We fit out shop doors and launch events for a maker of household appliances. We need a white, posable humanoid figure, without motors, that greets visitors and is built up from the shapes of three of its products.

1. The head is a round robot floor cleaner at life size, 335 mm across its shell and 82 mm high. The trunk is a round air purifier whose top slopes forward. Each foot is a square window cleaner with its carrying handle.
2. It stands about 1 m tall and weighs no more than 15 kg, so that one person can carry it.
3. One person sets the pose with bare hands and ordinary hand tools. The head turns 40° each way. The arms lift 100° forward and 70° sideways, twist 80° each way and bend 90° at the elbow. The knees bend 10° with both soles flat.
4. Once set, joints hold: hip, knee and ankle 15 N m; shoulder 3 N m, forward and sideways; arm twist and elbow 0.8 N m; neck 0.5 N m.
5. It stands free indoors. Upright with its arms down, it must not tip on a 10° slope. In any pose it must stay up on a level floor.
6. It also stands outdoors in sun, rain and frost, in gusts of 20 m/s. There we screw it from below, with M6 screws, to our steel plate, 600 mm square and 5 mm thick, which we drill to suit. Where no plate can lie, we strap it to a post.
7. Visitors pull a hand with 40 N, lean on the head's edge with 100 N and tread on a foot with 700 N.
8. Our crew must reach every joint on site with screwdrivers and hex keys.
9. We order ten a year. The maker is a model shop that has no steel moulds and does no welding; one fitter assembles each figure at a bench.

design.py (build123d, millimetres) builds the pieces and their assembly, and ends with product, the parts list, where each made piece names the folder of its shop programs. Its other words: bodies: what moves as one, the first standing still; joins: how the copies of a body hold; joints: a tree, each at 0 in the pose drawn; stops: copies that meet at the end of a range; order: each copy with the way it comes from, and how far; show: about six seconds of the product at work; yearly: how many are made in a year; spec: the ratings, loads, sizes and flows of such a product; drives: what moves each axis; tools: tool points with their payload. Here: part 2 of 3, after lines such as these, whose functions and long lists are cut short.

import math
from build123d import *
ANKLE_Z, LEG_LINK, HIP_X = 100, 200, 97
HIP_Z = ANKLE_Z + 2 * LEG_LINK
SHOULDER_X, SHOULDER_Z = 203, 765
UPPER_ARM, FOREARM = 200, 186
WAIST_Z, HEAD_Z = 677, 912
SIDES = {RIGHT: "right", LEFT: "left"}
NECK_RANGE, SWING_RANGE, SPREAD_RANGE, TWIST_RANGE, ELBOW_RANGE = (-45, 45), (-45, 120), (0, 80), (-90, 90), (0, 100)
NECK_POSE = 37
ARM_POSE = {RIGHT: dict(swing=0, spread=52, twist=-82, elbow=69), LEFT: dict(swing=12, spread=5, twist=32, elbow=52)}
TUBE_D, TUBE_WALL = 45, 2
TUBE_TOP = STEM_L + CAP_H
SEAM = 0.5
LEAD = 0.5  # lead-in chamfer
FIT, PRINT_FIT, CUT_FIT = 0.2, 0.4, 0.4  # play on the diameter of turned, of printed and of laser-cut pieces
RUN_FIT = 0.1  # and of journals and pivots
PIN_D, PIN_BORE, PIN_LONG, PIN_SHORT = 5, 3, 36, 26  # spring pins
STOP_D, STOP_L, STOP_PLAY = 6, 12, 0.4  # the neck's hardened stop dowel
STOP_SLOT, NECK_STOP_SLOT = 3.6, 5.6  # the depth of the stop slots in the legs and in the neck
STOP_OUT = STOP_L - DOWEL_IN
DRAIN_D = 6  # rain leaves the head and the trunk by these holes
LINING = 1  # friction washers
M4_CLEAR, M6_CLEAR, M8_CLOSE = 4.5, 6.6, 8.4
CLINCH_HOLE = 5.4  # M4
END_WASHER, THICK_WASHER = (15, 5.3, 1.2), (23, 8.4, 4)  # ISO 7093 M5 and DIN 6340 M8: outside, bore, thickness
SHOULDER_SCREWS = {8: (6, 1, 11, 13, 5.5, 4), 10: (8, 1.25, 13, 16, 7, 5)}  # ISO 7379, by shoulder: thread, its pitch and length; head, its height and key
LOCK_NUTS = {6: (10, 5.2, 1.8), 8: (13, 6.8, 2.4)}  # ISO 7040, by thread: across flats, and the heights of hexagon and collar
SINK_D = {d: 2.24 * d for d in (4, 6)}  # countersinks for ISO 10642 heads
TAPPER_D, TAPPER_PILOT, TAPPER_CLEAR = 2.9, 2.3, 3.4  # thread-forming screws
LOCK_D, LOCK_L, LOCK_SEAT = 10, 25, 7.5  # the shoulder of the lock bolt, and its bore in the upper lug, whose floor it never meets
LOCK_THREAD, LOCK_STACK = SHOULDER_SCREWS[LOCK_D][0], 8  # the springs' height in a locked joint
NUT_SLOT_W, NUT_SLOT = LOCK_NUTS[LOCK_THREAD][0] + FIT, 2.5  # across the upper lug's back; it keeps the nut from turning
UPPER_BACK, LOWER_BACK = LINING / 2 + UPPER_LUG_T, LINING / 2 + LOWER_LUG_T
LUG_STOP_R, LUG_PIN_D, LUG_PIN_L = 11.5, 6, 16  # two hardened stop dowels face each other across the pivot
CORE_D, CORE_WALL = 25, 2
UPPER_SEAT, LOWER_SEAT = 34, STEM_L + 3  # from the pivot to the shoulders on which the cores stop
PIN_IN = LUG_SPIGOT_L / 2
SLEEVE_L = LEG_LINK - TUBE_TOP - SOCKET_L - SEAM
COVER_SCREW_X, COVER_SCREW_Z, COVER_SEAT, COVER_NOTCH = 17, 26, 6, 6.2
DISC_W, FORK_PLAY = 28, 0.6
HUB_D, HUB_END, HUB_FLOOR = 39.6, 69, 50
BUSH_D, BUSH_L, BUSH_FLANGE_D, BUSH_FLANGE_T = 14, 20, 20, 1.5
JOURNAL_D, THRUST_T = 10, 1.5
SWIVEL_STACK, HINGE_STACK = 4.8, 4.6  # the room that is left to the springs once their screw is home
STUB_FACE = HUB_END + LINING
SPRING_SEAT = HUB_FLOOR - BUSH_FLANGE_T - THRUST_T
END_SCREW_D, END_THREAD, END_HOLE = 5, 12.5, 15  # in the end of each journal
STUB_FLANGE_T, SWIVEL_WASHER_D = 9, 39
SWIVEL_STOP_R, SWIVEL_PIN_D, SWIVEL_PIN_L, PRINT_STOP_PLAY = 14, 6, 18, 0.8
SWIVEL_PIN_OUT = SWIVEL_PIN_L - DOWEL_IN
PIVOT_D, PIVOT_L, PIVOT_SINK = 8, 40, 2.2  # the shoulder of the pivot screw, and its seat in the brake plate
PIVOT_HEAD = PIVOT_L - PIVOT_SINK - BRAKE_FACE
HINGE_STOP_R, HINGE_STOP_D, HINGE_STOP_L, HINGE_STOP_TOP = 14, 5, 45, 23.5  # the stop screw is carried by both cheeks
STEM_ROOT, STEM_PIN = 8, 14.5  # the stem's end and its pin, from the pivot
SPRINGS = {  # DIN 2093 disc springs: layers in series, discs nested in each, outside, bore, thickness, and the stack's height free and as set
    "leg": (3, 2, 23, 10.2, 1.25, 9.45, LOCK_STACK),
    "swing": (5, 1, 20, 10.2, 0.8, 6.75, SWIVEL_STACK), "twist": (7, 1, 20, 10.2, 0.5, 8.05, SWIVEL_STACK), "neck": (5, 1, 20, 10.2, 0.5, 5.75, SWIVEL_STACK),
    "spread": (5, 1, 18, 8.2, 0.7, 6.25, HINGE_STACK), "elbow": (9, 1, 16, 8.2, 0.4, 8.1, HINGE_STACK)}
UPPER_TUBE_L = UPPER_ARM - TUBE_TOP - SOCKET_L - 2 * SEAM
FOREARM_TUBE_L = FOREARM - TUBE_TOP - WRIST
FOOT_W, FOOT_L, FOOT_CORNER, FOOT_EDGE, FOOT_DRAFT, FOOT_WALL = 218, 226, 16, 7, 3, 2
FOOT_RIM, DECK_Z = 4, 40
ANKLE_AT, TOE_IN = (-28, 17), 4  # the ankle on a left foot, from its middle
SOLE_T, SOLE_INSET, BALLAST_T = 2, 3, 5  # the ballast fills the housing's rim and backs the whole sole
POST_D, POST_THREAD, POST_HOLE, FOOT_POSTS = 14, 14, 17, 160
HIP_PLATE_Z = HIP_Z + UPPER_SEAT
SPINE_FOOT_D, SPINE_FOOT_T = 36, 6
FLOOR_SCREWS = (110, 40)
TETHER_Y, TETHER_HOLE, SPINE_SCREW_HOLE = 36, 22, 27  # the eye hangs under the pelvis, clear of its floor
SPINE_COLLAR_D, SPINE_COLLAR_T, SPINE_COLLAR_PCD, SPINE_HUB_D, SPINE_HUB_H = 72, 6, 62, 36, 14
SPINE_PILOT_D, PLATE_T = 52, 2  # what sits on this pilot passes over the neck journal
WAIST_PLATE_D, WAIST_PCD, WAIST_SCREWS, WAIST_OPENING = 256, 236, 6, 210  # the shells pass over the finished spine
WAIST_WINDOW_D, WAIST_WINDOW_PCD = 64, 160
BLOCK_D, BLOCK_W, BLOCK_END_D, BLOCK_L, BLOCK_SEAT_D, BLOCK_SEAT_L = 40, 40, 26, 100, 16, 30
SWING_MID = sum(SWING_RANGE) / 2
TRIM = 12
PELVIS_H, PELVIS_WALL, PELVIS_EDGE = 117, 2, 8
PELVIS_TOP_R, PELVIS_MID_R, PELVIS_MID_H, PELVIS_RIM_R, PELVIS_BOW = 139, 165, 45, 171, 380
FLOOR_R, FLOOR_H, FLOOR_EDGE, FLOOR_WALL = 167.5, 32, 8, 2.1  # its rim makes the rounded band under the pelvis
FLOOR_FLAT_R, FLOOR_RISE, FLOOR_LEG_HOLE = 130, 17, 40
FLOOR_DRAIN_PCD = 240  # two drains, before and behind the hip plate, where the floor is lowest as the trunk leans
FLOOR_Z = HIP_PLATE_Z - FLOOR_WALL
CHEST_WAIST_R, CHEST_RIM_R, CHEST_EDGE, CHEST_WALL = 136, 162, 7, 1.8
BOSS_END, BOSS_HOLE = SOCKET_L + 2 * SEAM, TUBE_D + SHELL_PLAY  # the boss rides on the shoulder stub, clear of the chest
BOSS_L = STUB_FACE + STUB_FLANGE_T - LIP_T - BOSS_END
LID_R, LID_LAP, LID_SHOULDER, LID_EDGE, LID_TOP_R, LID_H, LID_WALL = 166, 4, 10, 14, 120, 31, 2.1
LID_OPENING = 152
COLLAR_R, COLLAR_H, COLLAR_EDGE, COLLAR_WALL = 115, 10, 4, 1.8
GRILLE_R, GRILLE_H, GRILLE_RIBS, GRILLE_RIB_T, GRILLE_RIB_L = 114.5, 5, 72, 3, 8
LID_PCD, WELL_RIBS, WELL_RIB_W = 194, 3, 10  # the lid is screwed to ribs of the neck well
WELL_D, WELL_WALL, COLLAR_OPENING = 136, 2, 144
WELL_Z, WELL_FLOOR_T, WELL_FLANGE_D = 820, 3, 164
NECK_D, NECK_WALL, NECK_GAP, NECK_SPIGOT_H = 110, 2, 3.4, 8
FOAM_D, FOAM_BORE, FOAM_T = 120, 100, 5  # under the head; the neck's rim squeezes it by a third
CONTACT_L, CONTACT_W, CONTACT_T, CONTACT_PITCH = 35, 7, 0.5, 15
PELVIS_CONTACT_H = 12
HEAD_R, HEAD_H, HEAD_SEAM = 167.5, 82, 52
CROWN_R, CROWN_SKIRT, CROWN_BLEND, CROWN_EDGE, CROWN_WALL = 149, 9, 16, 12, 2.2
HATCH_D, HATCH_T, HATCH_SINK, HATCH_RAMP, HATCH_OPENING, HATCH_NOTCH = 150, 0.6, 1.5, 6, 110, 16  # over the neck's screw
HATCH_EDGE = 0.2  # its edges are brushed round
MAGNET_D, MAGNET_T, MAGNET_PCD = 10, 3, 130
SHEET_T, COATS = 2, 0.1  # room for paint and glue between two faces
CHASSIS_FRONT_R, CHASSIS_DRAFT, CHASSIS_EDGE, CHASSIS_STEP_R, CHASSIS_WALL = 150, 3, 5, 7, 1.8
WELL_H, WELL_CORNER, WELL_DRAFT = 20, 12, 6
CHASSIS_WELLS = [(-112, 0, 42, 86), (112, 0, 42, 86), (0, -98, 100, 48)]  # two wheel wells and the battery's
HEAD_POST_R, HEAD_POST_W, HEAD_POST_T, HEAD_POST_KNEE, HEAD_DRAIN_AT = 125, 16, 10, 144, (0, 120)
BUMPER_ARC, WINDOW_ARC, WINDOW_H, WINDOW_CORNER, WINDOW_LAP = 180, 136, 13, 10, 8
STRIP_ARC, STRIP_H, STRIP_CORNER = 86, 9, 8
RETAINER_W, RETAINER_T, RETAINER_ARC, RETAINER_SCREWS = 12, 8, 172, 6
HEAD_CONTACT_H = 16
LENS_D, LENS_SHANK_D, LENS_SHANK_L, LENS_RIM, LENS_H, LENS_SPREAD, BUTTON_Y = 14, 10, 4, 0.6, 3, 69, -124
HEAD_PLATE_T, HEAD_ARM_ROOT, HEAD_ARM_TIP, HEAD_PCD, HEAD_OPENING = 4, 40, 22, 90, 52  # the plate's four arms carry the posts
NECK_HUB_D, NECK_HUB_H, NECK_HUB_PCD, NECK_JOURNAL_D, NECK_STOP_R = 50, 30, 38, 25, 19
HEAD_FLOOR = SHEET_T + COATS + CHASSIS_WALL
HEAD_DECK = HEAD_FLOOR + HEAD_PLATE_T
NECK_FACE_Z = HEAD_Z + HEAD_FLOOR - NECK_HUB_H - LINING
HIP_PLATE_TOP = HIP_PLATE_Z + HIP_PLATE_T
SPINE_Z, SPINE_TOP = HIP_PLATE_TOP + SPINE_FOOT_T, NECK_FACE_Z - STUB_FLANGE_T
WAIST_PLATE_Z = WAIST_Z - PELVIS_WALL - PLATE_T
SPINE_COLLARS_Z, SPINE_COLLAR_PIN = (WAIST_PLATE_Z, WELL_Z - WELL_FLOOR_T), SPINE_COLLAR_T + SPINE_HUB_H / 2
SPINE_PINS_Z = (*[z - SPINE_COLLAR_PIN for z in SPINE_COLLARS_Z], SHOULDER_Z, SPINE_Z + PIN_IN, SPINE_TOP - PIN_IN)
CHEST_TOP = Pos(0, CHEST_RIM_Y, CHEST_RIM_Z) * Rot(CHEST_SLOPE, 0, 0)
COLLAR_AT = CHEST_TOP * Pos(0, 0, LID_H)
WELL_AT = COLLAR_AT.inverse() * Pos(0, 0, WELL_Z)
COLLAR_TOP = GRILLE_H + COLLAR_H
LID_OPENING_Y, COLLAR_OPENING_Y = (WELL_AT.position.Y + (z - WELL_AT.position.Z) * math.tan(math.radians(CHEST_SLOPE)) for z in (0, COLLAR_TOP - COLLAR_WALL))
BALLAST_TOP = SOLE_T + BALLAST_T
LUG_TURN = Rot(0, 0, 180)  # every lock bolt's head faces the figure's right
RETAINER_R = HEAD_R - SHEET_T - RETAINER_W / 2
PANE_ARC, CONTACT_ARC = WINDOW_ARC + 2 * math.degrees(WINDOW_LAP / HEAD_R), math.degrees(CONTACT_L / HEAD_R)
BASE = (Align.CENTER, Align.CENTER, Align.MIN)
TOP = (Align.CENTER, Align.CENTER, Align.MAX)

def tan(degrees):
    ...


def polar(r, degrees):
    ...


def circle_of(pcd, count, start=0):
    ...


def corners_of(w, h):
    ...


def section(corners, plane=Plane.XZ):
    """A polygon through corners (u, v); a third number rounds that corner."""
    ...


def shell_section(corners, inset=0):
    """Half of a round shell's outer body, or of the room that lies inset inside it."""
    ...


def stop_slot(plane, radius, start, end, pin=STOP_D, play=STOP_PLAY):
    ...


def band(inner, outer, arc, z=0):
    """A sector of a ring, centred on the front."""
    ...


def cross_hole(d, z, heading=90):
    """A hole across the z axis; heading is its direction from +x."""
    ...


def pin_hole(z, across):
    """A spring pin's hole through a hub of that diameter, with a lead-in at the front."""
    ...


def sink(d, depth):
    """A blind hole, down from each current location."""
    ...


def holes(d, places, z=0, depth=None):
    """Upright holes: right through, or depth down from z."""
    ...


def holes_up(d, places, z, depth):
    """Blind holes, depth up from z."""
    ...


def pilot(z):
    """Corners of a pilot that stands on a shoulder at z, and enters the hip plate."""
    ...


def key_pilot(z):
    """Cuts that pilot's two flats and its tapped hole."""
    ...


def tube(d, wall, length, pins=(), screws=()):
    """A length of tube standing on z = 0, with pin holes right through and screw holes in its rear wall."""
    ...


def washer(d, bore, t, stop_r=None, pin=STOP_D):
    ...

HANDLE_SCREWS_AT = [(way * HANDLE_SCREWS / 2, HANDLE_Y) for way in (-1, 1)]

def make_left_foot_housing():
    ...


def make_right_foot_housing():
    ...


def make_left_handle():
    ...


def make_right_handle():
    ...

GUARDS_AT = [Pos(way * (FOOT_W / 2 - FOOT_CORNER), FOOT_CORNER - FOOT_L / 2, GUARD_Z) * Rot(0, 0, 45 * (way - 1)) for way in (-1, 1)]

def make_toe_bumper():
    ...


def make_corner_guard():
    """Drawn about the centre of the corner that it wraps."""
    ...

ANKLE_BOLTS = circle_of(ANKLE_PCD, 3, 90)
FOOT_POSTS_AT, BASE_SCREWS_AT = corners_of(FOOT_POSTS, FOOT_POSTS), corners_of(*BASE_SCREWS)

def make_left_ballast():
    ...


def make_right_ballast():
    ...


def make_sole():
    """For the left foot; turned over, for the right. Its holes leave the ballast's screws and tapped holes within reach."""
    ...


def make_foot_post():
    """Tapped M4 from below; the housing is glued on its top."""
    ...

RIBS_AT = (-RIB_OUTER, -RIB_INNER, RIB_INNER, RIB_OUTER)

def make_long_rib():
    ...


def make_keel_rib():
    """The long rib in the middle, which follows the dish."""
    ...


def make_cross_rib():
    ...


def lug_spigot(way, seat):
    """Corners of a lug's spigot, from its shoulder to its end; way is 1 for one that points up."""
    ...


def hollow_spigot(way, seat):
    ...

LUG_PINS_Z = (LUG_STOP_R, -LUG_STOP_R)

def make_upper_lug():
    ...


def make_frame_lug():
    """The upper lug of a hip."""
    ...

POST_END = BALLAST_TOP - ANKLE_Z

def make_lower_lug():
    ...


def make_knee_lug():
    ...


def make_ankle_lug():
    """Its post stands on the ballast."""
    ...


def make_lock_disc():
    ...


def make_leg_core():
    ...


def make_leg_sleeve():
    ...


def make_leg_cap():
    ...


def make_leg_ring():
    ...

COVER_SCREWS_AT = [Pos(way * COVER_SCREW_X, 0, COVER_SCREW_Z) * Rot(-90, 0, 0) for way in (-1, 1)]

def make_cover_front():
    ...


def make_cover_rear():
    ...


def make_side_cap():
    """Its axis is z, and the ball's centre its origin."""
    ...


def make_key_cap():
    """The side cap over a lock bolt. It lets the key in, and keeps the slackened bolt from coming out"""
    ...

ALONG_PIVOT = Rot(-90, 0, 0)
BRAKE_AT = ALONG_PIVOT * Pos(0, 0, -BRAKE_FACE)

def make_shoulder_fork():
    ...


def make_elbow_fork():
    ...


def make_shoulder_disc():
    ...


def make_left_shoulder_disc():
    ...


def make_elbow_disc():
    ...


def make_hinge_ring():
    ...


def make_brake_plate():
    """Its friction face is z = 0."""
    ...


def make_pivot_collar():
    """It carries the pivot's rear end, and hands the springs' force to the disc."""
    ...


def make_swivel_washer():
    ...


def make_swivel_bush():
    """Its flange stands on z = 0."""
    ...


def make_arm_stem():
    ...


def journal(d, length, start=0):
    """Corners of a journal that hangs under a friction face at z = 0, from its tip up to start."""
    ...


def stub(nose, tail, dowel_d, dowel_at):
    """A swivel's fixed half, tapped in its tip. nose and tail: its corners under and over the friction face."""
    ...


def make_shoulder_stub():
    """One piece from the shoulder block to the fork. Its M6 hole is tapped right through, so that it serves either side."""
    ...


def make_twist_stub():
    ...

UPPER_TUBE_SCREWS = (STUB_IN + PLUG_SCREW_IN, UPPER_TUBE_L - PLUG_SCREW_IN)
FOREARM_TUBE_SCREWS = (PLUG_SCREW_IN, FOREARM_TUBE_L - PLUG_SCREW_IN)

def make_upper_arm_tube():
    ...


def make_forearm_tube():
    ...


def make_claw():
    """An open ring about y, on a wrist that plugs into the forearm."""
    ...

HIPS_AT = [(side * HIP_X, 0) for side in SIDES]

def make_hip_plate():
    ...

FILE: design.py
SPINE_FOOT_TAIL = [(SPINE_FOOT_D / 2, 0), (SPINE_FOOT_D / 2, -SPINE_FOOT_T), *lug_spigot(-1, SPINE_FOOT_T)[1:]]


def make_spine_foot():
    """Drawn with its pilot up."""
    with BuildPart() as part:
        revolve(section([*pilot(0)[::-1], *SPINE_FOOT_TAIL]), Axis.Z)
        key_pilot(0)
        cross_hole(PIN_D, -SPINE_FOOT_T - PIN_IN)
    return part.part


def make_spine():
    return tube(CORE_D, CORE_WALL, SPINE_TOP - SPINE_Z, pins=[z - SPINE_Z for z in SPINE_PINS_Z])


COLLAR_SCREWS_AT, HUB_SCREWS_AT = circle_of(SPINE_COLLAR_PCD, 4, 45), circle_of(NECK_HUB_PCD, 4, 45)
WAIST_SCREWS_AT = circle_of(WAIST_PCD, WAIST_SCREWS, 180 / WAIST_SCREWS)
SPINE_HUB_END, SPINE_BORE_R = -SPINE_COLLAR_T - SPINE_HUB_H, (CORE_D + FIT) / 2
SPINE_COLLAR_HUB = [(SPINE_HUB_D / 2 - LEAD, SPINE_HUB_END), (SPINE_HUB_D / 2, SPINE_HUB_END + LEAD), (SPINE_HUB_D / 2, -SPINE_COLLAR_T), (SPINE_COLLAR_D / 2, -SPINE_COLLAR_T)]
SPINE_COLLAR_TOP = [(SPINE_PILOT_D / 2 - LEAD, PLATE_T), (SPINE_PILOT_D / 2, PLATE_T - LEAD), (SPINE_PILOT_D / 2, 0), (SPINE_COLLAR_D / 2, 0)]
SPINE_COLLAR_BORE = [(SPINE_BORE_R + LEAD, SPINE_HUB_END), (SPINE_BORE_R, SPINE_HUB_END + LEAD), (SPINE_BORE_R, PLATE_T)]


def make_spine_collar():
    """The top of its flange is z = 0."""
    with BuildPart() as part:
        revolve(section([*SPINE_COLLAR_HUB, *SPINE_COLLAR_TOP[::-1], *SPINE_COLLAR_BORE[::-1]]), Axis.Z)
        holes(4, COLLAR_SCREWS_AT)
        pin_hole(-SPINE_COLLAR_PIN, SPINE_HUB_D)
    return part.part


def make_waist_plate():
    with BuildPart() as part:
        Cylinder(WAIST_PLATE_D / 2, PLATE_T, align=BASE)
        holes(SPINE_PILOT_D + CUT_FIT, [(0, 0)])
        holes(M4_CLEAR, COLLAR_SCREWS_AT)
        holes(CLINCH_HOLE, WAIST_SCREWS_AT)
        holes(WAIST_WINDOW_D, circle_of(WAIST_WINDOW_PCD, WAIST_SCREWS))  # two of them let a key reach the frame lugs' screws
    return part.part


BLOCK_FLOOR = BLOCK_L / 2 - BLOCK_SEAT_L
BLOCK_SCREWS_AT = [Pos(0, 0, -side * (BLOCK_L - BLOCK_SEAT_L) / 2) * Rot(0, 0, SWING_MID) * Rot(0, 90, 0) * Pos(0, 0, BLOCK_END_D / 2) for side in SIDES]
BLOCK_END = [(BLOCK_END_D / 2 - LEAD, BLOCK_L / 2), (BLOCK_END_D / 2, BLOCK_L / 2 - LEAD),
             (BLOCK_END_D / 2, (BLOCK_W + BLOCK_D - BLOCK_END_D) / 2), (BLOCK_D / 2, BLOCK_W / 2)]
BLOCK_BORE = [(BLOCK_SEAT_D / 2 + LEAD, BLOCK_L / 2), (BLOCK_SEAT_D / 2, BLOCK_L / 2 - LEAD), (BLOCK_SEAT_D / 2, BLOCK_FLOOR)]


def make_shoulder_block():
    """Its axis z is that of the shoulders, and the spine crosses it along x."""
    half = [*BLOCK_END[::-1], *BLOCK_BORE, (0, BLOCK_FLOOR)]
    with BuildPart() as part:
        revolve(section([*half, *[(r, -z) for r, z in reversed(half)]]), Axis.Z)
        cross_hole(CORE_D + FIT, 0, heading=0)
        pin_hole(0, BLOCK_D)
        with Locations(*BLOCK_SCREWS_AT):
            CounterSinkHole(M6_CLEAR / 2, SINK_D[6] / 2, BLOCK_END_D / 2, 90)
    return part.part


NECK_STEP, NECK_JOURNAL_L = LINING + NECK_HUB_H - SEAM, LINING + NECK_HUB_H + HEAD_PLATE_T + THRUST_T + SWIVEL_STACK
NECK_NOSE = journal(JOURNAL_D - RUN_FIT, NECK_JOURNAL_L, NECK_STEP) + journal(NECK_JOURNAL_D - FIT, NECK_STEP)  # the acetal hub closes by 0.07 in frost
NECK_TAIL = [(NECK_HUB_D / 2, 0), (NECK_HUB_D / 2, STUB_FLANGE_T), *lug_spigot(1, STUB_FLANGE_T)[1:-1]]


def make_neck_journal():
    with BuildPart() as part:
        add(stub(NECK_NOSE, NECK_TAIL, STOP_D, (NECK_STOP_R, 0)))
        hollow_spigot(1, STUB_FLANGE_T)
        cross_hole(PIN_D, STUB_FLANGE_T + PIN_IN)
    return part.part


def make_neck_washer():
    return washer(NECK_HUB_D, NECK_JOURNAL_D + CUT_FIT, LINING, NECK_STOP_R)


def make_neck_hub():
    with BuildPart() as part:
        with BuildSketch():
            Circle(NECK_HUB_D / 2)
            Circle(NECK_JOURNAL_D / 2, mode=Mode.SUBTRACT)
        extrude(amount=NECK_HUB_H)
        chamfer(part.edges().filter_by(GeomType.CIRCLE), LEAD)
        holes(4, HUB_SCREWS_AT, NECK_HUB_H, POST_HOLE)
        extrude(stop_slot(Plane.XY, NECK_STOP_R, *NECK_RANGE), NECK_STOP_SLOT, dir=(0, 0, 1), mode=Mode.SUBTRACT)
    return part.part


# ================================================================ Trunk
PELVIS_FLARE = (PELVIS_RIM_R - PELVIS_MID_R) / PELVIS_MID_H
PELVIS = [(PELVIS_RIM_R + TRIM * PELVIS_FLARE, -TRIM), (PELVIS_MID_R, PELVIS_MID_H, PELVIS_BOW), (PELVIS_TOP_R, PELVIS_H, PELVIS_EDGE)]
FLOOR = [(FLOOR_FLAT_R, 0, 2 * FLOOR_EDGE), (FLOOR_R - (FLOOR_H - FLOOR_RISE) * tan(3), FLOOR_RISE, FLOOR_EDGE), (FLOOR_R + TRIM * tan(3), FLOOR_H + TRIM)]
LID = [(LID_R + TRIM * tan(3), -LID_LAP - TRIM), (LID_R - (LID_SHOULDER + LID_LAP) * tan(3), LID_SHOULDER, LID_EDGE), (LID_TOP_R, LID_H, LID_EDGE)]
COLLAR = [(COLLAR_R + TRIM * tan(3), GRILLE_H - TRIM), (COLLAR_R - COLLAR_H * tan(3), COLLAR_TOP, COLLAR_EDGE)]


def make_pelvis_shell():
    with BuildPart() as part:
        revolve(shell_section(PELVIS), Axis.Z)
        revolve(shell_section(PELVIS, PELVIS_WALL), Axis.Z, mode=Mode.SUBTRACT)
        split(bisect_by=Plane.XY)
        holes(WAIST_OPENING, [(0, 0)])
        holes(M4_CLEAR, WAIST_SCREWS_AT)
    return part.part


FLOOR_DRAINS_AT = circle_of(FLOOR_DRAIN_PCD, 2, 90)


def make_pelvis_floor():
    with BuildPart() as part:
        revolve(shell_section(FLOOR), Axis.Z)
        revolve(shell_section(FLOOR, FLOOR_WALL), Axis.Z, mode=Mode.SUBTRACT)
        split(bisect_by=Plane.XY.offset(FLOOR_H), keep=Keep.BOTTOM)
        holes(FLOOR_LEG_HOLE, HIPS_AT)
        holes(M4_CLEAR, corners_of(*FLOOR_SCREWS))
        holes(SPINE_SCREW_HOLE, [(0, 0)])
        holes(TETHER_HOLE, [(0, TETHER_Y)])
        holes(DRAIN_D, FLOOR_DRAINS_AT)
    return part.part


CHEST_RIM = Plane(Pos(0, 0, -WAIST_Z) * CHEST_TOP)


def chest_body(inset=0):
    """From the waist, at z = 0, to the sloping rim."""
    with BuildPart() as part:
        with BuildSketch(Plane.XY.offset(inset)):
            Circle(CHEST_WAIST_R - inset * (1 - tan(11)))
        with BuildSketch(CHEST_RIM):
            Circle(CHEST_RIM_R - inset)
        loft(ruled=True)
        fillet(part.faces().sort_by(Axis.Z)[0].edges(), CHEST_EDGE - inset)
    return part.part


def make_chest_shell():
    with BuildPart() as part:
        add(chest_body())
        add(chest_body(CHEST_WALL), mode=Mode.SUBTRACT)
        holes(WAIST_OPENING, [(0, 0)], CHEST_EDGE, 2 * CHEST_EDGE)
        holes(M4_CLEAR, WAIST_SCREWS_AT, CHEST_EDGE, 2 * CHEST_EDGE)
        with Locations(Pos(0, 0, SHOULDER_Z - WAIST_Z) * Rot(0, 90, 0)):
            Hole(BOSS_HOLE / 2)
    return part.part


def make_shoulder_boss():
    return tube(TUBE_D, TUBE_WALL, BOSS_L)


LID_SCREWS_AT = circle_of(LID_PCD, WELL_RIBS, 90)


def make_chest_lid():
    with BuildPart() as part:
        revolve(shell_section(LID), Axis.Z)
        revolve(shell_section(LID, LID_WALL), Axis.Z, mode=Mode.SUBTRACT)
        split(bisect_by=Plane.XY.offset(-LID_LAP))
        holes(LID_OPENING, [(0, LID_OPENING_Y)])
        holes(TAPPER_CLEAR, LID_SCREWS_AT)
    return part.part


def make_collar():
    """The chest lid's top is z = 0."""
    with BuildPart() as part:
        revolve(shell_section(COLLAR), Axis.Z)
        revolve(shell_section(COLLAR, COLLAR_WALL), Axis.Z, mode=Mode.SUBTRACT)
        split(bisect_by=Plane.XY.offset(GRILLE_H + FIT))
        holes(COLLAR_OPENING, [(0, COLLAR_OPENING_Y)])
    return part.part


def make_grille():
    """A ring of ribs between the chest lid and the collar's rim."""
    with BuildPart() as part:
        with BuildSketch():
            Circle(GRILLE_R - GRILLE_RIB_L)
            with PolarLocations(GRILLE_R, GRILLE_RIBS):
                Rectangle(GRILLE_RIB_L + 1, GRILLE_RIB_T, align=(Align.MAX, Align.CENTER))
            Circle((LID_PCD + WELL_RIB_W + CUT_FIT) / 2, mode=Mode.SUBTRACT)
        extrude(amount=GRILLE_H)
    return part.part


def make_neck_well():
    """A cup, upright in the figure, whose floor is z = 0. The lid is screwed under its sloping ribs, and the collar is glued on its flange"""
    lid, under = Plane(WELL_AT.inverse()), COLLAR_TOP - COLLAR_WALL
    with BuildPart() as part:
        with Locations((0, 0, -WELL_FLOOR_T)):
            Cylinder(WELL_D / 2 + WELL_WALL, WELL_D, align=BASE)
        split(bisect_by=lid.offset(under), keep=Keep.BOTTOM)
        for d, height in ((WELL_FLANGE_D, -WELL_FLOOR_T), (COLLAR_OPENING - PRINT_FIT, COLLAR_WALL)):  # the flange, and the spigot that centres the collar
            with BuildSketch(lid.offset(under)), Locations((0, COLLAR_OPENING_Y)):
                Circle(d / 2)
            extrude(amount=height)
        with BuildSketch(lid), PolarLocations(LID_PCD / 4, WELL_RIBS, 90):
            SlotCenterToCenter(LID_PCD / 2, WELL_RIB_W)
        extrude(amount=under)
        with BuildSketch(lid), Locations(*LID_SCREWS_AT):
            Circle(TAPPER_PILOT / 2)
        extrude(amount=under, mode=Mode.SUBTRACT)
        holes_up(WELL_D, [(0, 0)], 0, WELL_D)
        with BuildSketch():  # the rim that centres the neck
            Circle(NECK_D / 2 - NECK_WALL - PRINT_FIT / 2)
            Circle(NECK_D / 2 - NECK_WALL - PRINT_FIT / 2 - WELL_WALL, mode=Mode.SUBTRACT)
        extrude(amount=NECK_SPIGOT_H)
        holes(SPINE_PILOT_D + PRINT_FIT, [(0, 0)])
        holes(DRAIN_D, [(0, -(WELL_D + NECK_D) / 4)])
        holes(M4_CLEAR, COLLAR_SCREWS_AT)
    return part.part


def make_neck():
    return tube(NECK_D, NECK_WALL, HEAD_Z - NECK_GAP - WELL_Z)


def make_foam_ring():
    return washer(FOAM_D, FOAM_BORE, FOAM_T)


def make_contact():
    """A dummy charging contact, curved about z."""
    with BuildPart() as part:
        extrude(band(HEAD_R, HEAD_R + CONTACT_T, CONTACT_ARC), CONTACT_W / 2, both=True)
    return part.part


# ================================================================ Head, about the middle of its underside, facing -y
CROWN_Z = HEAD_SEAM + SEAM
HATCH_Z = HEAD_H - HATCH_SINK
CROWN = [(HEAD_R + TRIM * tan(3), CROWN_Z - TRIM), (HEAD_R - CROWN_SKIRT * tan(3), CROWN_Z + CROWN_SKIRT, CROWN_BLEND), (CROWN_R, HEAD_H, CROWN_EDGE),
         (HATCH_D / 2 + 1 + HATCH_RAMP, HEAD_H, 6), (HATCH_D / 2 + 1, HATCH_Z, 4)]
BEVEL_RUN, BEVEL_RISE = CROWN[1][0] - CROWN_R, HEAD_H - CROWN[1][1]
ON_BEVEL = Pos(0, -CROWN_R - BEVEL_RUN / 2, HEAD_H - BEVEL_RISE / 2) * Rot(math.degrees(math.atan2(BEVEL_RISE, BEVEL_RUN)), 0, 0)
LENSES_AT = [*[Rot(0, 0, way * LENS_SPREAD) * ON_BEVEL for way in (-1, 0, 1)], Pos(0, BUTTON_Y, HEAD_H)]
MAGNETS_AT = circle_of(MAGNET_PCD, 3, -90)
HEAD_ARMS = [Rot(0, 0, angle) for angle in range(45, 360, 90)]
HEAD_POSTS_AT, HEAD_SCREWS_AT = circle_of(2 * HEAD_POST_R, 4, 45), circle_of(HEAD_PCD, 4, 45)
RETAINER_SCREWS_AT = [polar(RETAINER_R, -90 + (k + 0.5 - RETAINER_SCREWS / 2) * BUMPER_ARC / RETAINER_SCREWS) for k in range(RETAINER_SCREWS)]


def make_head_cover():
    with BuildPart() as part:
        revolve(shell_section(CROWN), Axis.Z)
        revolve(shell_section(CROWN, CROWN_WALL), Axis.Z, mode=Mode.SUBTRACT)
        split(bisect_by=Plane.XY.offset(CROWN_Z))
        holes(HATCH_OPENING, [(0, 0)], HEAD_H, HEAD_H)
        holes(MAGNET_D + FIT, MAGNETS_AT, HEAD_H, HEAD_H)
        with Locations(*[at * Pos(0, 0, 1) for at in LENSES_AT]):
            sink(LENS_SHANK_D + FIT, 2 * CROWN_WALL)
    return part.part


def hatch_plan():
    with BuildSketch() as sketch:
        Circle(HATCH_D / 2)
        with Locations((0, HATCH_D / 2)):  # a notch for the finger nail
            Circle(HATCH_NOTCH / 2, mode=Mode.SUBTRACT)
    return sketch.sketch


def make_hatch():
    with BuildPart() as part:
        extrude(hatch_plan(), HATCH_T)
        fillet(part.edges().filter_by(GeomType.CIRCLE), HATCH_EDGE)
    return part.part


def make_lens():
    with BuildPart() as part:
        with BuildSketch(Plane.XZ):
            with BuildLine():
                TangentArc((0, LENS_H), (LENS_D / 2, LENS_RIM), tangent=(1, 0))
                Polyline((LENS_D / 2, LENS_RIM), (LENS_D / 2, 0), (LENS_SHANK_D / 2, 0), (LENS_SHANK_D / 2, -LENS_SHANK_L), (0, -LENS_SHANK_L), (0, LENS_H))
            make_face()
        revolve(axis=Axis.Z)
    return part.part


def make_head_post():
    """A knee that stands on the head plate and follows the crown's inside, which it centres and props. x is the head's radius, y its height."""
    inner, outer, knee = HEAD_POST_R - HEAD_POST_W / 2, HEAD_POST_R + HEAD_POST_W / 2, CROWN_Z + SEAM
    with BuildPart() as part:
        with BuildSketch():
            with Locations((-FIT, 0)):
                add(Plane.XZ.to_local_coords(shell_section(CROWN, CROWN_WALL)))
            Rectangle(HEAD_R, CROWN_Z, align=Align.MIN)
            add(section([(inner, HEAD_DECK), (outer, HEAD_DECK), (HEAD_POST_KNEE, knee), (HEAD_R, knee), (HEAD_R, HEAD_H), (inner, HEAD_H)], Plane.XY), mode=Mode.INTERSECT)
        extrude(amount=HEAD_POST_T / 2, both=True)
        with Locations(Pos(HEAD_POST_R, HEAD_DECK) * Rot(90, 0, 0)):
            sink(4, POST_HOLE)
    return part.part


def chassis_plan(z, inset):
    """Round at the back, and set in at the front, where the bumper stands."""
    with BuildSketch(Plane.XY.offset(z)) as sketch:
        Circle(HEAD_R)
        split(bisect_by=Plane.XZ.offset(-2 * SEAM), keep=Keep.BOTTOM)
        Circle(CHASSIS_FRONT_R)
        steps = sketch.vertices().filter_by_position(Axis.Y, 0, 3 * SEAM)
        fillet(steps, CHASSIS_STEP_R)
        offset(amount=(z - HEAD_SEAM) * tan(CHASSIS_DRAFT) - inset)
    return sketch.sketch


def chassis_body(inset=0):
    floor = SHEET_T + inset
    with BuildPart() as part:
        extrude(chassis_plan(floor, inset), HEAD_SEAM + TRIM - floor - 2 * inset, dir=(0, 0, 1), taper=-CHASSIS_DRAFT)
        fillet(part.faces().sort_by(Axis.Z)[0].edges(), CHASSIS_EDGE - inset - 1)
        for x, y, w, l in CHASSIS_WELLS:
            with BuildPart(mode=Mode.SUBTRACT) as well:
                with BuildSketch(Plane((x, y, SHEET_T))):
                    RectangleRounded(w + 2 * inset, l + 2 * inset, WELL_CORNER + inset)
                extrude(amount=WELL_H + inset, taper=WELL_DRAFT)
                fillet(well.faces().sort_by(Axis.Z)[-1].edges(), CHASSIS_EDGE + inset)
        fillet([e for wire in part.faces().sort_by(Axis.Z)[0].inner_wires() for e in wire.edges()], CHASSIS_EDGE - inset)
    return part.part


def make_head_chassis():
    with BuildPart() as part:
        add(chassis_body())
        split(bisect_by=Plane.XY.offset(HEAD_SEAM), keep=Keep.BOTTOM)
        add(chassis_body(CHASSIS_WALL), mode=Mode.SUBTRACT)
        holes(HEAD_OPENING, [(0, 0)])
        holes(M4_CLEAR, HEAD_POSTS_AT + HEAD_SCREWS_AT)
        holes(DRAIN_D, [HEAD_DRAIN_AT])
    return part.part


def make_bottom_cover():
    with BuildPart() as part:
        with BuildSketch():
            Circle(HEAD_R - SHEET_T - SEAM)
        extrude(amount=SHEET_T)
        holes(HEAD_OPENING, [(0, 0)])
        holes(M4_CLEAR, HEAD_POSTS_AT + HEAD_SCREWS_AT)
        holes(TAPPER_CLEAR, RETAINER_SCREWS_AT)
        holes(DRAIN_D, [HEAD_DRAIN_AT])
    return part.part


def make_bumper():
    sill = HEAD_SEAM - WINDOW_H
    with BuildPart() as part:
        extrude(band(HEAD_R - SHEET_T, HEAD_R, BUMPER_ARC), HEAD_SEAM, dir=(0, 0, 1))
        with BuildPart(mode=Mode.SUBTRACT) as notch:
            extrude(band(HEAD_R - 2 * SHEET_T, HEAD_R + SHEET_T, WINDOW_ARC, sill), 2 * WINDOW_H, dir=(0, 0, 1))
            fillet(notch.faces().sort_by(Axis.Z)[0].edges().filter_by(GeomType.LINE), WINDOW_CORNER)
    return part.part


def make_window():
    with BuildPart() as part:
        extrude(band(HEAD_R - 2 * SHEET_T, HEAD_R - SHEET_T, PANE_ARC), WINDOW_H + WINDOW_LAP, dir=(0, 0, 1))
    return part.part


def make_bumper_strip():
    with BuildPart() as part:
        extrude(band(HEAD_R, HEAD_R + SHEET_T, STRIP_ARC), STRIP_H, dir=(0, 0, 1))
        fillet(part.faces().sort_by(Axis.Z)[-1].edges().filter_by(GeomType.LINE), STRIP_CORNER)
    return part.part


def make_bumper_retainer():
    with BuildPart() as part:
        extrude(band(RETAINER_R - RETAINER_W / 2, RETAINER_R + RETAINER_W / 2, RETAINER_ARC), RETAINER_T, dir=(0, 0, 1))
        holes(TAPPER_PILOT, RETAINER_SCREWS_AT)
    return part.part


def make_head_plate():
    reach, tip, root = HEAD_POST_R + HEAD_ARM_TIP / 2, HEAD_ARM_TIP / 2, HEAD_ARM_ROOT / 2
    with BuildPart() as part:
        extrude(section([(*tuple((arm * Pos(*p)).position)[:2], 10) for arm in HEAD_ARMS for p in ((reach, -tip), (reach, tip), (root, root))], Plane.XY), HEAD_PLATE_T)
        holes(JOURNAL_D + CUT_FIT, [(0, 0)])
        holes(M4_CLEAR, HUB_SCREWS_AT + HEAD_POSTS_AT)
        holes(4, HEAD_SCREWS_AT)
    return part.part


# ================================================================ Standard parts
def screw(d, length, head, key, key_depth):
    """head: its corners above the shank; key: across the flats of its socket."""
    tip, top = min(0.12 * d, 0.6), head[-1][1]
    with BuildPart() as part:
        revolve(section([(0, -length), (d / 2 - tip, -length), (d / 2, tip - length), *head, (0, top)]), Axis.Z)
        with BuildSketch(Plane.XY.offset(top)):
            RegularPolygon(key / 2, 6, major_radius=False)
        extrude(amount=-key_depth, mode=Mode.SUBTRACT)
    return part.part


def cap_screw():  # ISO 4762 M8 x 18
    return screw(8, 18, [(4, 0), (6.5, 0), (6.5, 7.2), (5.7, 8)], 6, 4.4)


def shoulder_screw(d, length):  # ISO 7379; the end of its shoulder is z = 0
    thread, pitch, thread_l, head_d, head_h, key = SHOULDER_SCREWS[d]
    neck = thread / 2 - 0.7 * pitch
    return screw(thread, thread_l, [(thread / 2, -1.5 * pitch), (neck, -1.5 * pitch), (neck, 0), (d / 2, 0), (d / 2, length), (head_d / 2, length),
                                    (head_d / 2, length + head_h - LEAD), (head_d / 2 - LEAD, length + head_h)], key, 0.6 * head_h)


def button_screw(d, length):  # ISO 7380
    r, key = {4: (3.8, 2.5), 5: (4.75, 3)}[d]
    return screw(d, length, [(d / 2, 0), (r, 0), (r, 0.08 * d), (0.85 * r, 0.32 * d), (0.4 * d, 0.55 * d)], key, 0.33 * d)


def sunk_screw(d, length):  # ISO 10642
    return screw(d, length, [(d / 2, -0.62 * d), (1.12 * d, 0)], {4: 2.5, 6: 4}[d], 0.44 * d)


def set_screw():  # DIN 913
    return screw(HINGE_STOP_D, HINGE_STOP_L, [(HINGE_STOP_D / 2, 0)], 2.5, 3)


def tapping_screw(length):
    r = TAPPER_D / 2
    with BuildPart() as part:
        revolve(section([(0, -length), (0.3, -length), (r, 2.3 - length), (r, 0), (2.75, 0), (2.75, 1.4), (1.8, 2.4), (0, 2.4)]), Axis.Z)
        with PolarLocations(0, 2, angular_range=180), Locations((0, 0, 2.4)):
            Box(3, 0.7, 1.3, align=TOP, mode=Mode.SUBTRACT)
    return part.part


def lock_nut(d):  # ISO 7040
    flats, hexagon, collar = LOCK_NUTS[d]
    with BuildPart() as part:
        with BuildSketch():
            RegularPolygon(flats / 2, 6, major_radius=False)
        extrude(amount=hexagon)
        with Locations((0, 0, hexagon)):
            Cone(0.47 * flats, 0.4 * flats, collar, align=BASE)
        Hole(d / 2)
    return part.part


def pin(d, length, bore=0):
    """A dowel or, with a bore, a spring pin, standing on z = 0."""  # a spring pin is 0.5 larger until it is driven in, and has a slit
    with BuildPart() as part:
        Cylinder(d / 2, length, align=BASE)
        chamfer(part.edges().filter_by(GeomType.CIRCLE), d / 10)
        if bore:
            Hole(bore / 2)
    return part.part


def clinch_nut():  # M4
    with BuildPart() as part:
        Cylinder(7.9 / 2, 2, align=BASE)
        Cylinder(CLINCH_HOLE / 2, 0.9, align=TOP)
        Hole(4 / 2)
    return part.part


def disc_springs(joint):
    """That joint's stack, as set: its outer rim stands on z = 0, and its inner rim meets the end washer or the screw's head."""
    count, nested, outside, bore, thickness, _, height = SPRINGS[joint]
    pitch, t, land = height / count, nested * thickness, 0.5
    with BuildPart() as part:
        for k in range(count):
            inner, outer = (k * pitch + (pitch - t) * ((k + way) % 2) for way in (1, 0))
            under = [(bore / 2, inner), (bore / 2 + land, inner), (outside / 2 - land, outer), (outside / 2, outer)]
            revolve(section([*under, *[(r, z + t) for r, z in reversed(under)]]), Axis.Z)
    return part.part


def magnet():
    with BuildPart() as part:
        Cylinder(MAGNET_D / 2, MAGNET_T, align=BASE)
    return part.part


EYE_SHANK = 13

def tether_eye():  # DIN 580 M6
    with BuildPart() as part:
        Cylinder(6 / 2, EYE_SHANK, align=TOP)
        Cone(10, 7, 6, align=BASE)
        with Locations(Pos(0, 0, 18) * Rot(90, 0, 0)):
            Torus(14, 4)
    return part.part


# ================================================================ Places
def up(z):
    return Pos(0, 0, z)


FLIP, ALONG_X = Rot(180, 0, 0), Rot(0, 90, 0)
LEG_JOINTS = [(side, name, HIP_Z - k * LEG_LINK) for side in SIDES for k, name in enumerate(("hip", "knee", "ankle"))]
PIVOTS = [Pos(side * HIP_X, 0, z) for side, name, z in LEG_JOINTS]
LUGS_AT = [at * LUG_TURN for at in PIVOTS]
HIPS, KNEES, ANKLES = LUGS_AT[0::3], LUGS_AT[1::3], LUGS_AT[2::3]
LINK_TOPS = [at for at, (side, name, z) in zip(PIVOTS, LEG_JOINTS) if name != "ankle"]
FEET = [Pos(side * HIP_X, 0) * Rot(0, 0, -side * TOE_IN) * Pos(-side * ANKLE_AT[0], -ANKLE_AT[1]) for side in SIDES]
SOLES = [FEET[0] * up(SOLE_T) * Rot(0, 180, 0), FEET[1]]
FRAME_SEATS = [*[Pos(*p, HIP_PLATE_TOP) for p in HIPS_AT], up(HIP_PLATE_Z) * FLIP]
TO_FRONT = Rot(90, 0, 0)
LENGTHWISE = Rot(0, 0, 90) * TO_FRONT


def arm_places(side):
    """For the shoulder and for the elbow: where the fork lies, and the disc with the limb that follows."""
    pose, centre = ARM_POSE[side], Pos(side * SHOULDER_X, 0, SHOULDER_Z)
    swung = centre * Rot(-pose["swing"], 0, 0)
    upper = swung * Rot(0, -side * pose["spread"], 0)
    elbow_fork = upper * up(-UPPER_ARM) * Rot(0, 0, side * pose["twist"] - 90)
    fore = elbow_fork * Rot(0, -pose["elbow"], 0)
    return [(swung * Rot(0, -side * 90, 0), upper), (elbow_fork, fore)]


FORKS, LIMBS = zip(*[places for side in SIDES for places in arm_places(side)])
UPPER_ARMS, FOREARMS = LIMBS[0::2], LIMBS[1::2]
SHOULDER_STUBS = [Pos(side * SHOULDER_X, 0, SHOULDER_Z) * Rot(-SWING_MID, 0, 0) * Rot(0, -side * 90, 0) * up(STUB_FACE) for side in SIDES]
TWIST_STUBS = [at * up(STUB_FACE - UPPER_ARM) for at in UPPER_ARMS]
STUB_FACES = [at for shoulder, twist in zip(SHOULDER_STUBS, TWIST_STUBS) for at in (shoulder, twist * Rot(0, 0, -90))]
BLOCK_AT = up(SHOULDER_Z) * Rot(0, -90, 0)
UPPER_TUBES = [at * up(-TUBE_TOP - UPPER_TUBE_L) for at in UPPER_ARMS]
FOREARM_TUBES = [at * up(-TUBE_TOP - FOREARM_TUBE_L) for at in FOREARMS]
HEAD = up(HEAD_Z) * Rot(0, 0, NECK_POSE)
NECK_HUB_AT = HEAD * up(HEAD_FLOOR - NECK_HUB_H)
SWIVELS = [*[at * up(SPRING_SEAT) * FLIP for at in FORKS], HEAD * up(HEAD_DECK + THRUST_T)]
HINGES = [at * ALONG_PIVOT * up(PIVOT_HEAD - HINGE_STACK) for at in FORKS]


def on_pelvis(h):
    """Where a contact lies on the pelvis's front, h above its rim."""
    (r0, z0), (r1, z1, bow), (r2, z2, _) = PELVIS
    low, high = math.atan2(r0 - r1, z1 - z0), math.atan2(r1 - r2, z2 - z1)
    back = bow * math.tan((high - low) / 2)
    centre = (r1 + back * math.sin(low) - bow * math.cos(low), z1 - back * math.cos(low) - bow * math.sin(low))
    lean = math.asin((h - centre[1]) / bow)
    return Pos(0, -centre[0] - bow * math.cos(lean), WAIST_Z - PELVIS_H + h) * Rot(-math.degrees(lean), 0, 0) * Pos(0, HEAD_R)


LONG_PINS = [*[at * up(z) * TO_FRONT for at in LINK_TOPS for z in (-LOWER_SEAT - PIN_IN, UPPER_SEAT + PIN_IN - LEG_LINK)], *[up(z) * TO_FRONT for z in SPINE_PINS_Z[:3]]]
SHORT_PINS = [*[at * up(-STEM_PIN) * TO_FRONT for at in LIMBS], *[up(z) * TO_FRONT for z in SPINE_PINS_Z[3:]]]
LONG_M4 = [*[HEAD * Pos(*p, HEAD_DECK) for p in HUB_SCREWS_AT], *[HEAD * Pos(*p) * FLIP for p in HEAD_POSTS_AT]]
SHORT_M4 = [*[Pos(*p, FLOOR_Z - COATS) * FLIP for p in corners_of(*FLOOR_SCREWS)], *[Pos(*p, WAIST_Z + CHEST_WALL) for p in WAIST_SCREWS_AT],
            *[HEAD * Pos(*p) * FLIP for p in HEAD_SCREWS_AT], *[Pos(*p, z) for z in (WAIST_PLATE_Z + PLATE_T, WELL_Z) for p in COLLAR_SCREWS_AT]]
LONG_TAPPERS = [*[at * seat * up(COVER_SEAT) for at in PIVOTS for seat in COVER_SCREWS_AT],
                *[at * Pos(*p, DECK_Z - FOOT_WALL) * FLIP for at in FEET for p in HANDLE_SCREWS_AT], *[COLLAR_AT * Pos(*p, -LID_WALL) * FLIP for p in LID_SCREWS_AT]]
SHORT_TAPPERS = [*[at * up(z) * ALONG_PIVOT * up(TUBE_D / 2) for upper, fore in zip(UPPER_TUBES, FOREARM_TUBES)
                   for at, stations in ((upper, UPPER_TUBE_SCREWS), (fore, FOREARM_TUBE_SCREWS)) for z in stations], *[HEAD * Pos(*p) * FLIP for p in RETAINER_SCREWS_AT]]


def copies(part, places):
    return [at * part for at in places]


if __name__ == "__main__":
    assembly = Compound(children=[
        up(HIP_PLATE_Z) * make_hip_plate(),  # Hip plate-1
        up(HIP_PLATE_TOP) * FLIP * make_spine_foot(),  # Spine foot-1
        up(SPINE_Z) * make_spine(),  # Spine-1
        *copies(make_spine_collar(), [up(z) for z in SPINE_COLLARS_Z]),  # Spine collar
        up(WAIST_PLATE_Z) * make_waist_plate(),  # Waist plate-1
        BLOCK_AT * make_shoulder_block(),  # Shoulder block-1
        *copies(make_shoulder_stub(), SHOULDER_STUBS),  # Shoulder stub
        up(NECK_FACE_Z) * FLIP * make_neck_journal(),  # Neck journal-1
        up(FLOOR_Z) * make_pelvis_floor(),  # Pelvis floor-1
        up(WAIST_Z - PELVIS_H) * make_pelvis_shell(),  # Pelvis shell-1
        up(WAIST_Z) * make_chest_shell(),  # Chest shell-1
        *copies(make_shoulder_boss(), [Pos(side * (SHOULDER_X - BOSS_END), 0, SHOULDER_Z) * Rot(0, -side * 90, 0) for side in SIDES]),  # Shoulder boss
        CHEST_TOP * make_chest_lid(),  # Chest lid-1
        COLLAR_AT * make_collar(),  # Collar-1
        COLLAR_AT * make_grille(),  # Grille-1
        up(WELL_Z) * make_neck_well(),  # Neck well-1
        up(WELL_Z) * make_neck(),  # Neck-1
        HEAD * up(-FOAM_T) * make_foam_ring(),  # Foam ring-1
        *copies(make_contact(), [at for k in (0, 1) for at in (on_pelvis(PELVIS_CONTACT_H + k * CONTACT_PITCH), HEAD * up(HEAD_CONTACT_H + k * CONTACT_PITCH))]),  # Contact
        NECK_HUB_AT * make_neck_hub(),  # Neck hub-1
        up(NECK_FACE_Z) * make_neck_washer(),  # Neck washer-1
        HEAD * up(HEAD_FLOOR) * make_head_plate(),  # Head plate-1
        HEAD * up(COATS) * make_head_chassis(),  # Head chassis-1
        HEAD * make_bottom_cover(),  # Bottom cover-1
        HEAD * make_head_cover(),  # Head cover-1
        HEAD * up(HATCH_Z) * make_hatch(),  # Hatch-1
        *copies(make_head_post(), [HEAD * arm * TO_FRONT for arm in HEAD_ARMS]),  # Head post
        *copies(make_lens(), [HEAD * at * up(COATS) for at in LENSES_AT]),  # Lens
        HEAD * make_bumper(),  # Bumper-1
        HEAD * up(HEAD_SEAM - WINDOW_H - WINDOW_LAP) * make_window(),  # Window-1
        HEAD * make_bumper_strip(),  # Bumper strip-1
        HEAD * up(SHEET_T) * make_bumper_retainer(),  # Bumper retainer-1
        *copies(make_shoulder_fork(), FORKS[0::2]),  # Shoulder fork
        *copies(make_elbow_fork(), FORKS[1::2]),  # Elbow fork
        *copies(make_swivel_bush(), [at * up(HUB_FLOOR - BUSH_FLANGE_T) for at in FORKS]),  # Swivel bush
        *copies(make_swivel_washer(), [at * up(-LINING) for at in STUB_FACES]),  # Swivel washer
        UPPER_ARMS[0] * make_shoulder_disc(),  # Shoulder disc-1
        UPPER_ARMS[1] * make_left_shoulder_disc(),  # Left shoulder disc-1
        *copies(make_elbow_disc(), FOREARMS),  # Elbow disc
        *copies(make_hinge_ring(), [at * BRAKE_AT for at in LIMBS]),  # Hinge ring
        *copies(make_brake_plate(), [at * BRAKE_AT for at in FORKS]),  # Brake plate
        *copies(make_pivot_collar(), [at * ALONG_PIVOT * up(DISC_W / 2) for at in FORKS]),  # Pivot collar
        *copies(make_arm_stem(), LIMBS),  # Arm stem
        *copies(make_upper_arm_tube(), UPPER_TUBES),  # Upper arm tube
        *copies(make_twist_stub(), TWIST_STUBS),  # Twist stub
        *copies(make_forearm_tube(), FOREARM_TUBES),  # Forearm tube
        *copies(make_claw(), [at * up(-FOREARM) for at in FOREARMS]),  # Claw
        *copies(make_frame_lug(), HIPS),  # Frame lug
        *copies(make_upper_lug(), [at * up(-LEG_LINK) * LUG_TURN for at in LINK_TOPS]),  # Upper lug
        *copies(make_lower_lug(), HIPS),  # Lower lug
        *copies(make_knee_lug(), KNEES),  # Knee lug
        *copies(make_ankle_lug(), ANKLES),  # Ankle lug
        *copies(make_lock_disc(), [at * Rot(0, -90, 0) * up(-LINING / 2) for at in LUGS_AT]),  # Lock disc
        *copies(make_leg_core(), [at * up(UPPER_SEAT - LEG_LINK) for at in LINK_TOPS]),  # Leg core
        *copies(make_leg_cap(), LINK_TOPS),  # Leg cap
        *copies(make_leg_ring(), [at * up(-LEG_LINK) for at in LINK_TOPS]),  # Leg ring
        *copies(make_leg_sleeve(), [at * up(-TUBE_TOP - SLEEVE_L) for at in LINK_TOPS]),  # Leg sleeve
        *copies(make_cover_front(), PIVOTS),  # Cover front
        *copies(make_cover_rear(), PIVOTS),  # Cover rear
        *copies(make_side_cap(), [at * Rot(0, -90, 0) for at in LUGS_AT]),  # Side cap
        *copies(make_key_cap(), [at * ALONG_X for at in LUGS_AT]),  # Key cap
        FEET[0] * up(SOLE_T) * make_right_ballast(),  # Right ballast-1
        FEET[1] * up(SOLE_T) * make_left_ballast(),  # Left ballast-1
        FEET[0] * make_right_foot_housing(),  # Right foot housing-1
        FEET[1] * make_left_foot_housing(),  # Left foot housing-1
        FEET[0] * make_right_handle(),  # Right handle-1
        FEET[1] * make_left_handle(),  # Left handle-1
        *copies(make_foot_post(), [at * Pos(*p, BALLAST_TOP) for at in FEET for p in FOOT_POSTS_AT]),  # Foot post
        *copies(make_long_rib(), [at * Pos(x, 0, BALLAST_TOP) * LENGTHWISE for at in FEET for x in RIBS_AT]),  # Long rib
        *copies(make_keel_rib(), [at * up(BALLAST_TOP) * LENGTHWISE for at in FEET]),  # Keel rib
        *copies(make_cross_rib(), [at * Pos(0, y, BALLAST_TOP) * TO_FRONT for at in FEET for y in RIBS_AT]),  # Cross rib
        *copies(make_toe_bumper(), FEET),  # Toe bumper
        *copies(make_corner_guard(), [at * corner for at in FEET for corner in GUARDS_AT]),  # Corner guard
        *copies(make_sole(), SOLES),  # Sole
        *copies(shoulder_screw(LOCK_D, LOCK_L), [at * ALONG_X * up(LOWER_BACK + LOCK_STACK - LOCK_L) for at in LUGS_AT]),  # Lock bolt
        *copies(lock_nut(LOCK_THREAD), [at * Rot(0, -90, 0) * up(UPPER_BACK - NUT_SLOT) * Rot(0, 0, 90) for at in LUGS_AT]),  # Lock nut
        *copies(disc_springs("leg"), [at * ALONG_X * up(LOWER_BACK) for at in LUGS_AT]),  # Leg springs
        *copies(washer(*THICK_WASHER), FRAME_SEATS),  # Washer M8
        *copies(cap_screw(), [at * up(THICK_WASHER[-1]) for at in FRAME_SEATS]),  # Frame screw
        *copies(washer(BUSH_FLANGE_D, JOURNAL_D + FIT, THRUST_T), [at * up(-THRUST_T) for at in SWIVELS]),  # Thrust washer
        *copies(disc_springs("swing"), SWIVELS[0:4:2]),  # Swing springs
        *copies(disc_springs("twist"), SWIVELS[1:4:2]),  # Twist springs
        *copies(disc_springs("spread"), HINGES[0::2]),  # Spread springs
        *copies(disc_springs("elbow"), HINGES[1::2]),  # Elbow springs
        SWIVELS[4] * disc_springs("neck"),  # Neck springs-1
        *copies(washer(*END_WASHER), [at * up(SWIVEL_STACK) for at in SWIVELS]),  # End washer
        *copies(button_screw(END_SCREW_D, 12), [at * up(SWIVEL_STACK + END_WASHER[-1]) for at in SWIVELS]),  # End screw
        *copies(shoulder_screw(PIVOT_D, PIVOT_L), [at * BRAKE_AT * up(-PIVOT_SINK) for at in FORKS]),  # Pivot screw
        *copies(set_screw(), [at * up(HINGE_STOP_R) * ALONG_PIVOT * up(HINGE_STOP_TOP) for at in FORKS]),  # Stop screw
        *copies(pin(LUG_PIN_D, LUG_PIN_L), [at * Pos(-UPPER_BACK, 0, z) * ALONG_X for at in LUGS_AT for z in LUG_PINS_Z]),  # Leg stop pin
        Pos(NECK_STOP_R, 0, NECK_FACE_Z + STOP_OUT) * FLIP * pin(STOP_D, STOP_L),  # Stop pin-1
        *copies(pin(SWIVEL_PIN_D, SWIVEL_PIN_L), [at * Pos(SWIVEL_STOP_R, 0, -SWIVEL_PIN_OUT) for at in STUB_FACES]),  # Swivel pin
        *copies(pin(PIN_D, PIN_LONG, PIN_BORE), [at * up(-PIN_LONG / 2) for at in LONG_PINS]),  # Long pin
        *copies(pin(PIN_D, PIN_SHORT, PIN_BORE), [at * up(-PIN_SHORT / 2) for at in SHORT_PINS]),  # Short pin
        *copies(button_screw(4, 16), LONG_M4),  # Long screw M4
        *copies(button_screw(4, 10), SHORT_M4),  # Short screw M4
        *copies(clinch_nut(), [Pos(*p, WAIST_PLATE_Z) * FLIP for p in WAIST_SCREWS_AT]),  # Clinch nut M4
        Pos(0, TETHER_Y, HIP_PLATE_Z) * FLIP * Rot(0, 0, 90) * tether_eye(),  # Tether eye-1
        Pos(0, TETHER_Y, HIP_PLATE_TOP) * lock_nut(6),  # Tether nut-1
        *copies(sunk_screw(6, 16), [at * Pos(*p, POST_END - BALLAST_T) * FLIP for at in ANKLES for p in ANKLE_BOLTS]),  # Ankle screw
        *copies(sunk_screw(6, 16), [BLOCK_AT * at for at in BLOCK_SCREWS_AT]),  # Arm screw
        *copies(sunk_screw(4, 16), [at * Pos(*p, SOLE_T) * FLIP for at in FEET for p in FOOT_POSTS_AT]),  # Foot screw
        *copies(tapping_screw(13), LONG_TAPPERS),  # Long tapping screw
        *copies(tapping_screw(9.5), SHORT_TAPPERS),  # Short tapping screw
        *copies(magnet(), [HEAD * Pos(*p, HATCH_Z - MAGNET_T) for p in MAGNETS_AT]),  # Magnet
    ])


# ================================================================ The product
WHITE, GREY = "white paint", "#a3b1b5 paint"
STEEL, ALUMINIUM = "mild steel S235", "aluminium 6061-T6"
MADE = [
    (STEEL, "white paint", ["Hatch"]),
    (STEEL, "zinc steel", ["Right ballast", "Left ballast"]),
    ("aluminium 7075-T6", "aluminium", ["Shoulder stub", "Twist stub"]),
    ("stainless steel 304", "stainless steel", ["Contact"]),
    (ALUMINIUM, "aluminium", ["Hip plate", "Spine foot", "Spine", "Spine collar", "Shoulder block", "Neck journal", "Head plate", "Frame lug", "Upper lug", "Leg core",
                              "Brake plate", "Pivot collar"]),
    (ALUMINIUM, WHITE, ["Lower lug", "Knee lug", "Ankle lug", "Arm stem"]),
    ("aluminium 5052-H32", "aluminium", ["Waist plate"]),
    ("ABS", WHITE, ["Pelvis floor", "Pelvis shell", "Chest shell", "Chest lid", "Collar", "Head cover", "Head chassis", "Bottom cover", "Bumper",
                    "Right foot housing", "Left foot housing"]),
    ("ABS", "white plastic", ["Head post", "Foot post", "Long rib", "Keel rib", "Cross rib", "Bumper retainer", "Grille"]),
    ("ABS", "white plastic", ["Upper arm tube", "Forearm tube", "Leg sleeve", "Shoulder boss", "Leg cap", "Side cap", "Key cap"]),  # a UV-stabilised grade
    ("ABS", "#f1ecdf plastic", ["Neck"]),
    ("PETG", WHITE, ["Right handle", "Left handle", "Toe bumper"]),
    ("ASA", WHITE, ["Shoulder disc", "Left shoulder disc", "Elbow disc", "Neck well"]),
    ("ASA", "white plastic", ["Leg ring"]),
    ("ASA", GREY, ["Shoulder fork", "Elbow fork", "Cover front", "Cover rear"]),
    ("ASA", "#d5d9d8 paint", ["Claw"]),
    ("acetal (POM)", "white plastic", ["Swivel bush", "Neck hub"]),
    ("acrylic", "#2b1820 plastic", ["Window"]),
    ("acrylic", "#77787c plastic", ["Lens"]),
    ("phenolic laminate", "brown plastic", ["Lock disc", "Hinge ring", "Swivel washer", "Neck washer"]),
    ("rubber EPDM", "black rubber", ["Sole", "Corner guard", "Bumper strip"]),
    ("foam", "grey foam", ["Foam ring"]),
]
SCREWS = {
    "Frame screw": "ISO4762 M8x18", "End screw": "ISO7380 M5x12", "Long screw M4": "ISO7380 M4x16", "Short screw M4": "ISO7380 M4x10",
    "Ankle screw": "ISO10642 M6x16", "Arm screw": "ISO10642 M6x16", "Foot screw": "ISO10642 M4x16",
    "Long tapping screw": "TAPPING 2.9x13", "Short tapping screw": "TAPPING 2.9x9.5",
}
BOUGHT = {"Tether nut": "ISO7040 M6", "Lock nut": "ISO7040 M8", "Clinch nut M4": "CLINCH M4", "Magnet": "MAGNET 10x3"}
SPRING_STEEL, BOLT_STEEL = "stainless spring steel 301", "alloy steel 42CrMo4"
pieces = {name: {"folder": name.lower().replace(" ", "_"), "material": material, "finish": finish} for material, finish, names in MADE for name in names}
pieces |= {name: {"bought": standard, "finish": "zinc steel"} for name, standard in SCREWS.items()}
pieces |= {name: {"bought": standard} for name, standard in BOUGHT.items()}
for joint, (count, nested, d, bore, t, free, _) in SPRINGS.items():
    pieces[f"{joint.title()} springs"] = {
        "bought": f"{count * nested} disc springs DIN 2093 {d} x {bore} x {t}{', nested in pairs,' * (nested - 1)} in series, {free} high when free",
        "material": "spring steel", "finish": "zinc steel", "grams": round(count * nested * math.pi / 4 * (d**2 - bore**2) * t * 0.0079, 1)}
pieces |= {name: {"bought": standard, "material": material, "finish": finish, "grams": grams} for name, standard, material, finish, grams in (
    ("Long pin", "spring pin ISO 8752 5x36", SPRING_STEEL, "stainless steel", 3.3),
    ("Short pin", "spring pin ISO 8752 5x26", SPRING_STEEL, "stainless steel", 2.4),
    ("Swivel pin", "hardened dowel ISO 8734 6x18, stainless", "stainless steel 420", "stainless steel", 3.9),
    ("Leg stop pin", "hardened dowel ISO 8734 6x16, stainless", "stainless steel 420", "stainless steel", 3.5),
    ("Stop pin", "hardened dowel ISO 8734 6x12, stainless", "stainless steel 420", "stainless steel", 2.6),
    ("Thrust washer", "PTFE-faced steel thrust washer ISO 6525 10 x 20 x 1.5", STEEL, "zinc steel", 2.6),
    ("Washer M8", "thick hardened washer DIN 6340 M8", "steel C45", "zinc steel", 11.3),
    ("End washer", "wide washer ISO 7093 M5", STEEL, "zinc steel", 1.5))}
for name, d, length, lock, grams in (("Lock bolt", LOCK_D, LOCK_L, "", 29), ("Pivot screw", PIVOT_D, PIVOT_L, " with locking patch", 23)):
    thread, pitch, thread_l, *_ = SHOULDER_SCREWS[d]
    pieces[name] = {"bought": f"shoulder screw ISO 7379 {d} x {length}, thread M{thread}{lock}", "material": BOLT_STEEL, "finish": "zinc steel", "grams": grams,
                    "threads": [{"male": True, "d": thread, "pitch": pitch, "from": [0, 0, -1.5 * pitch], "to": [0, 0, -thread_l]}]}
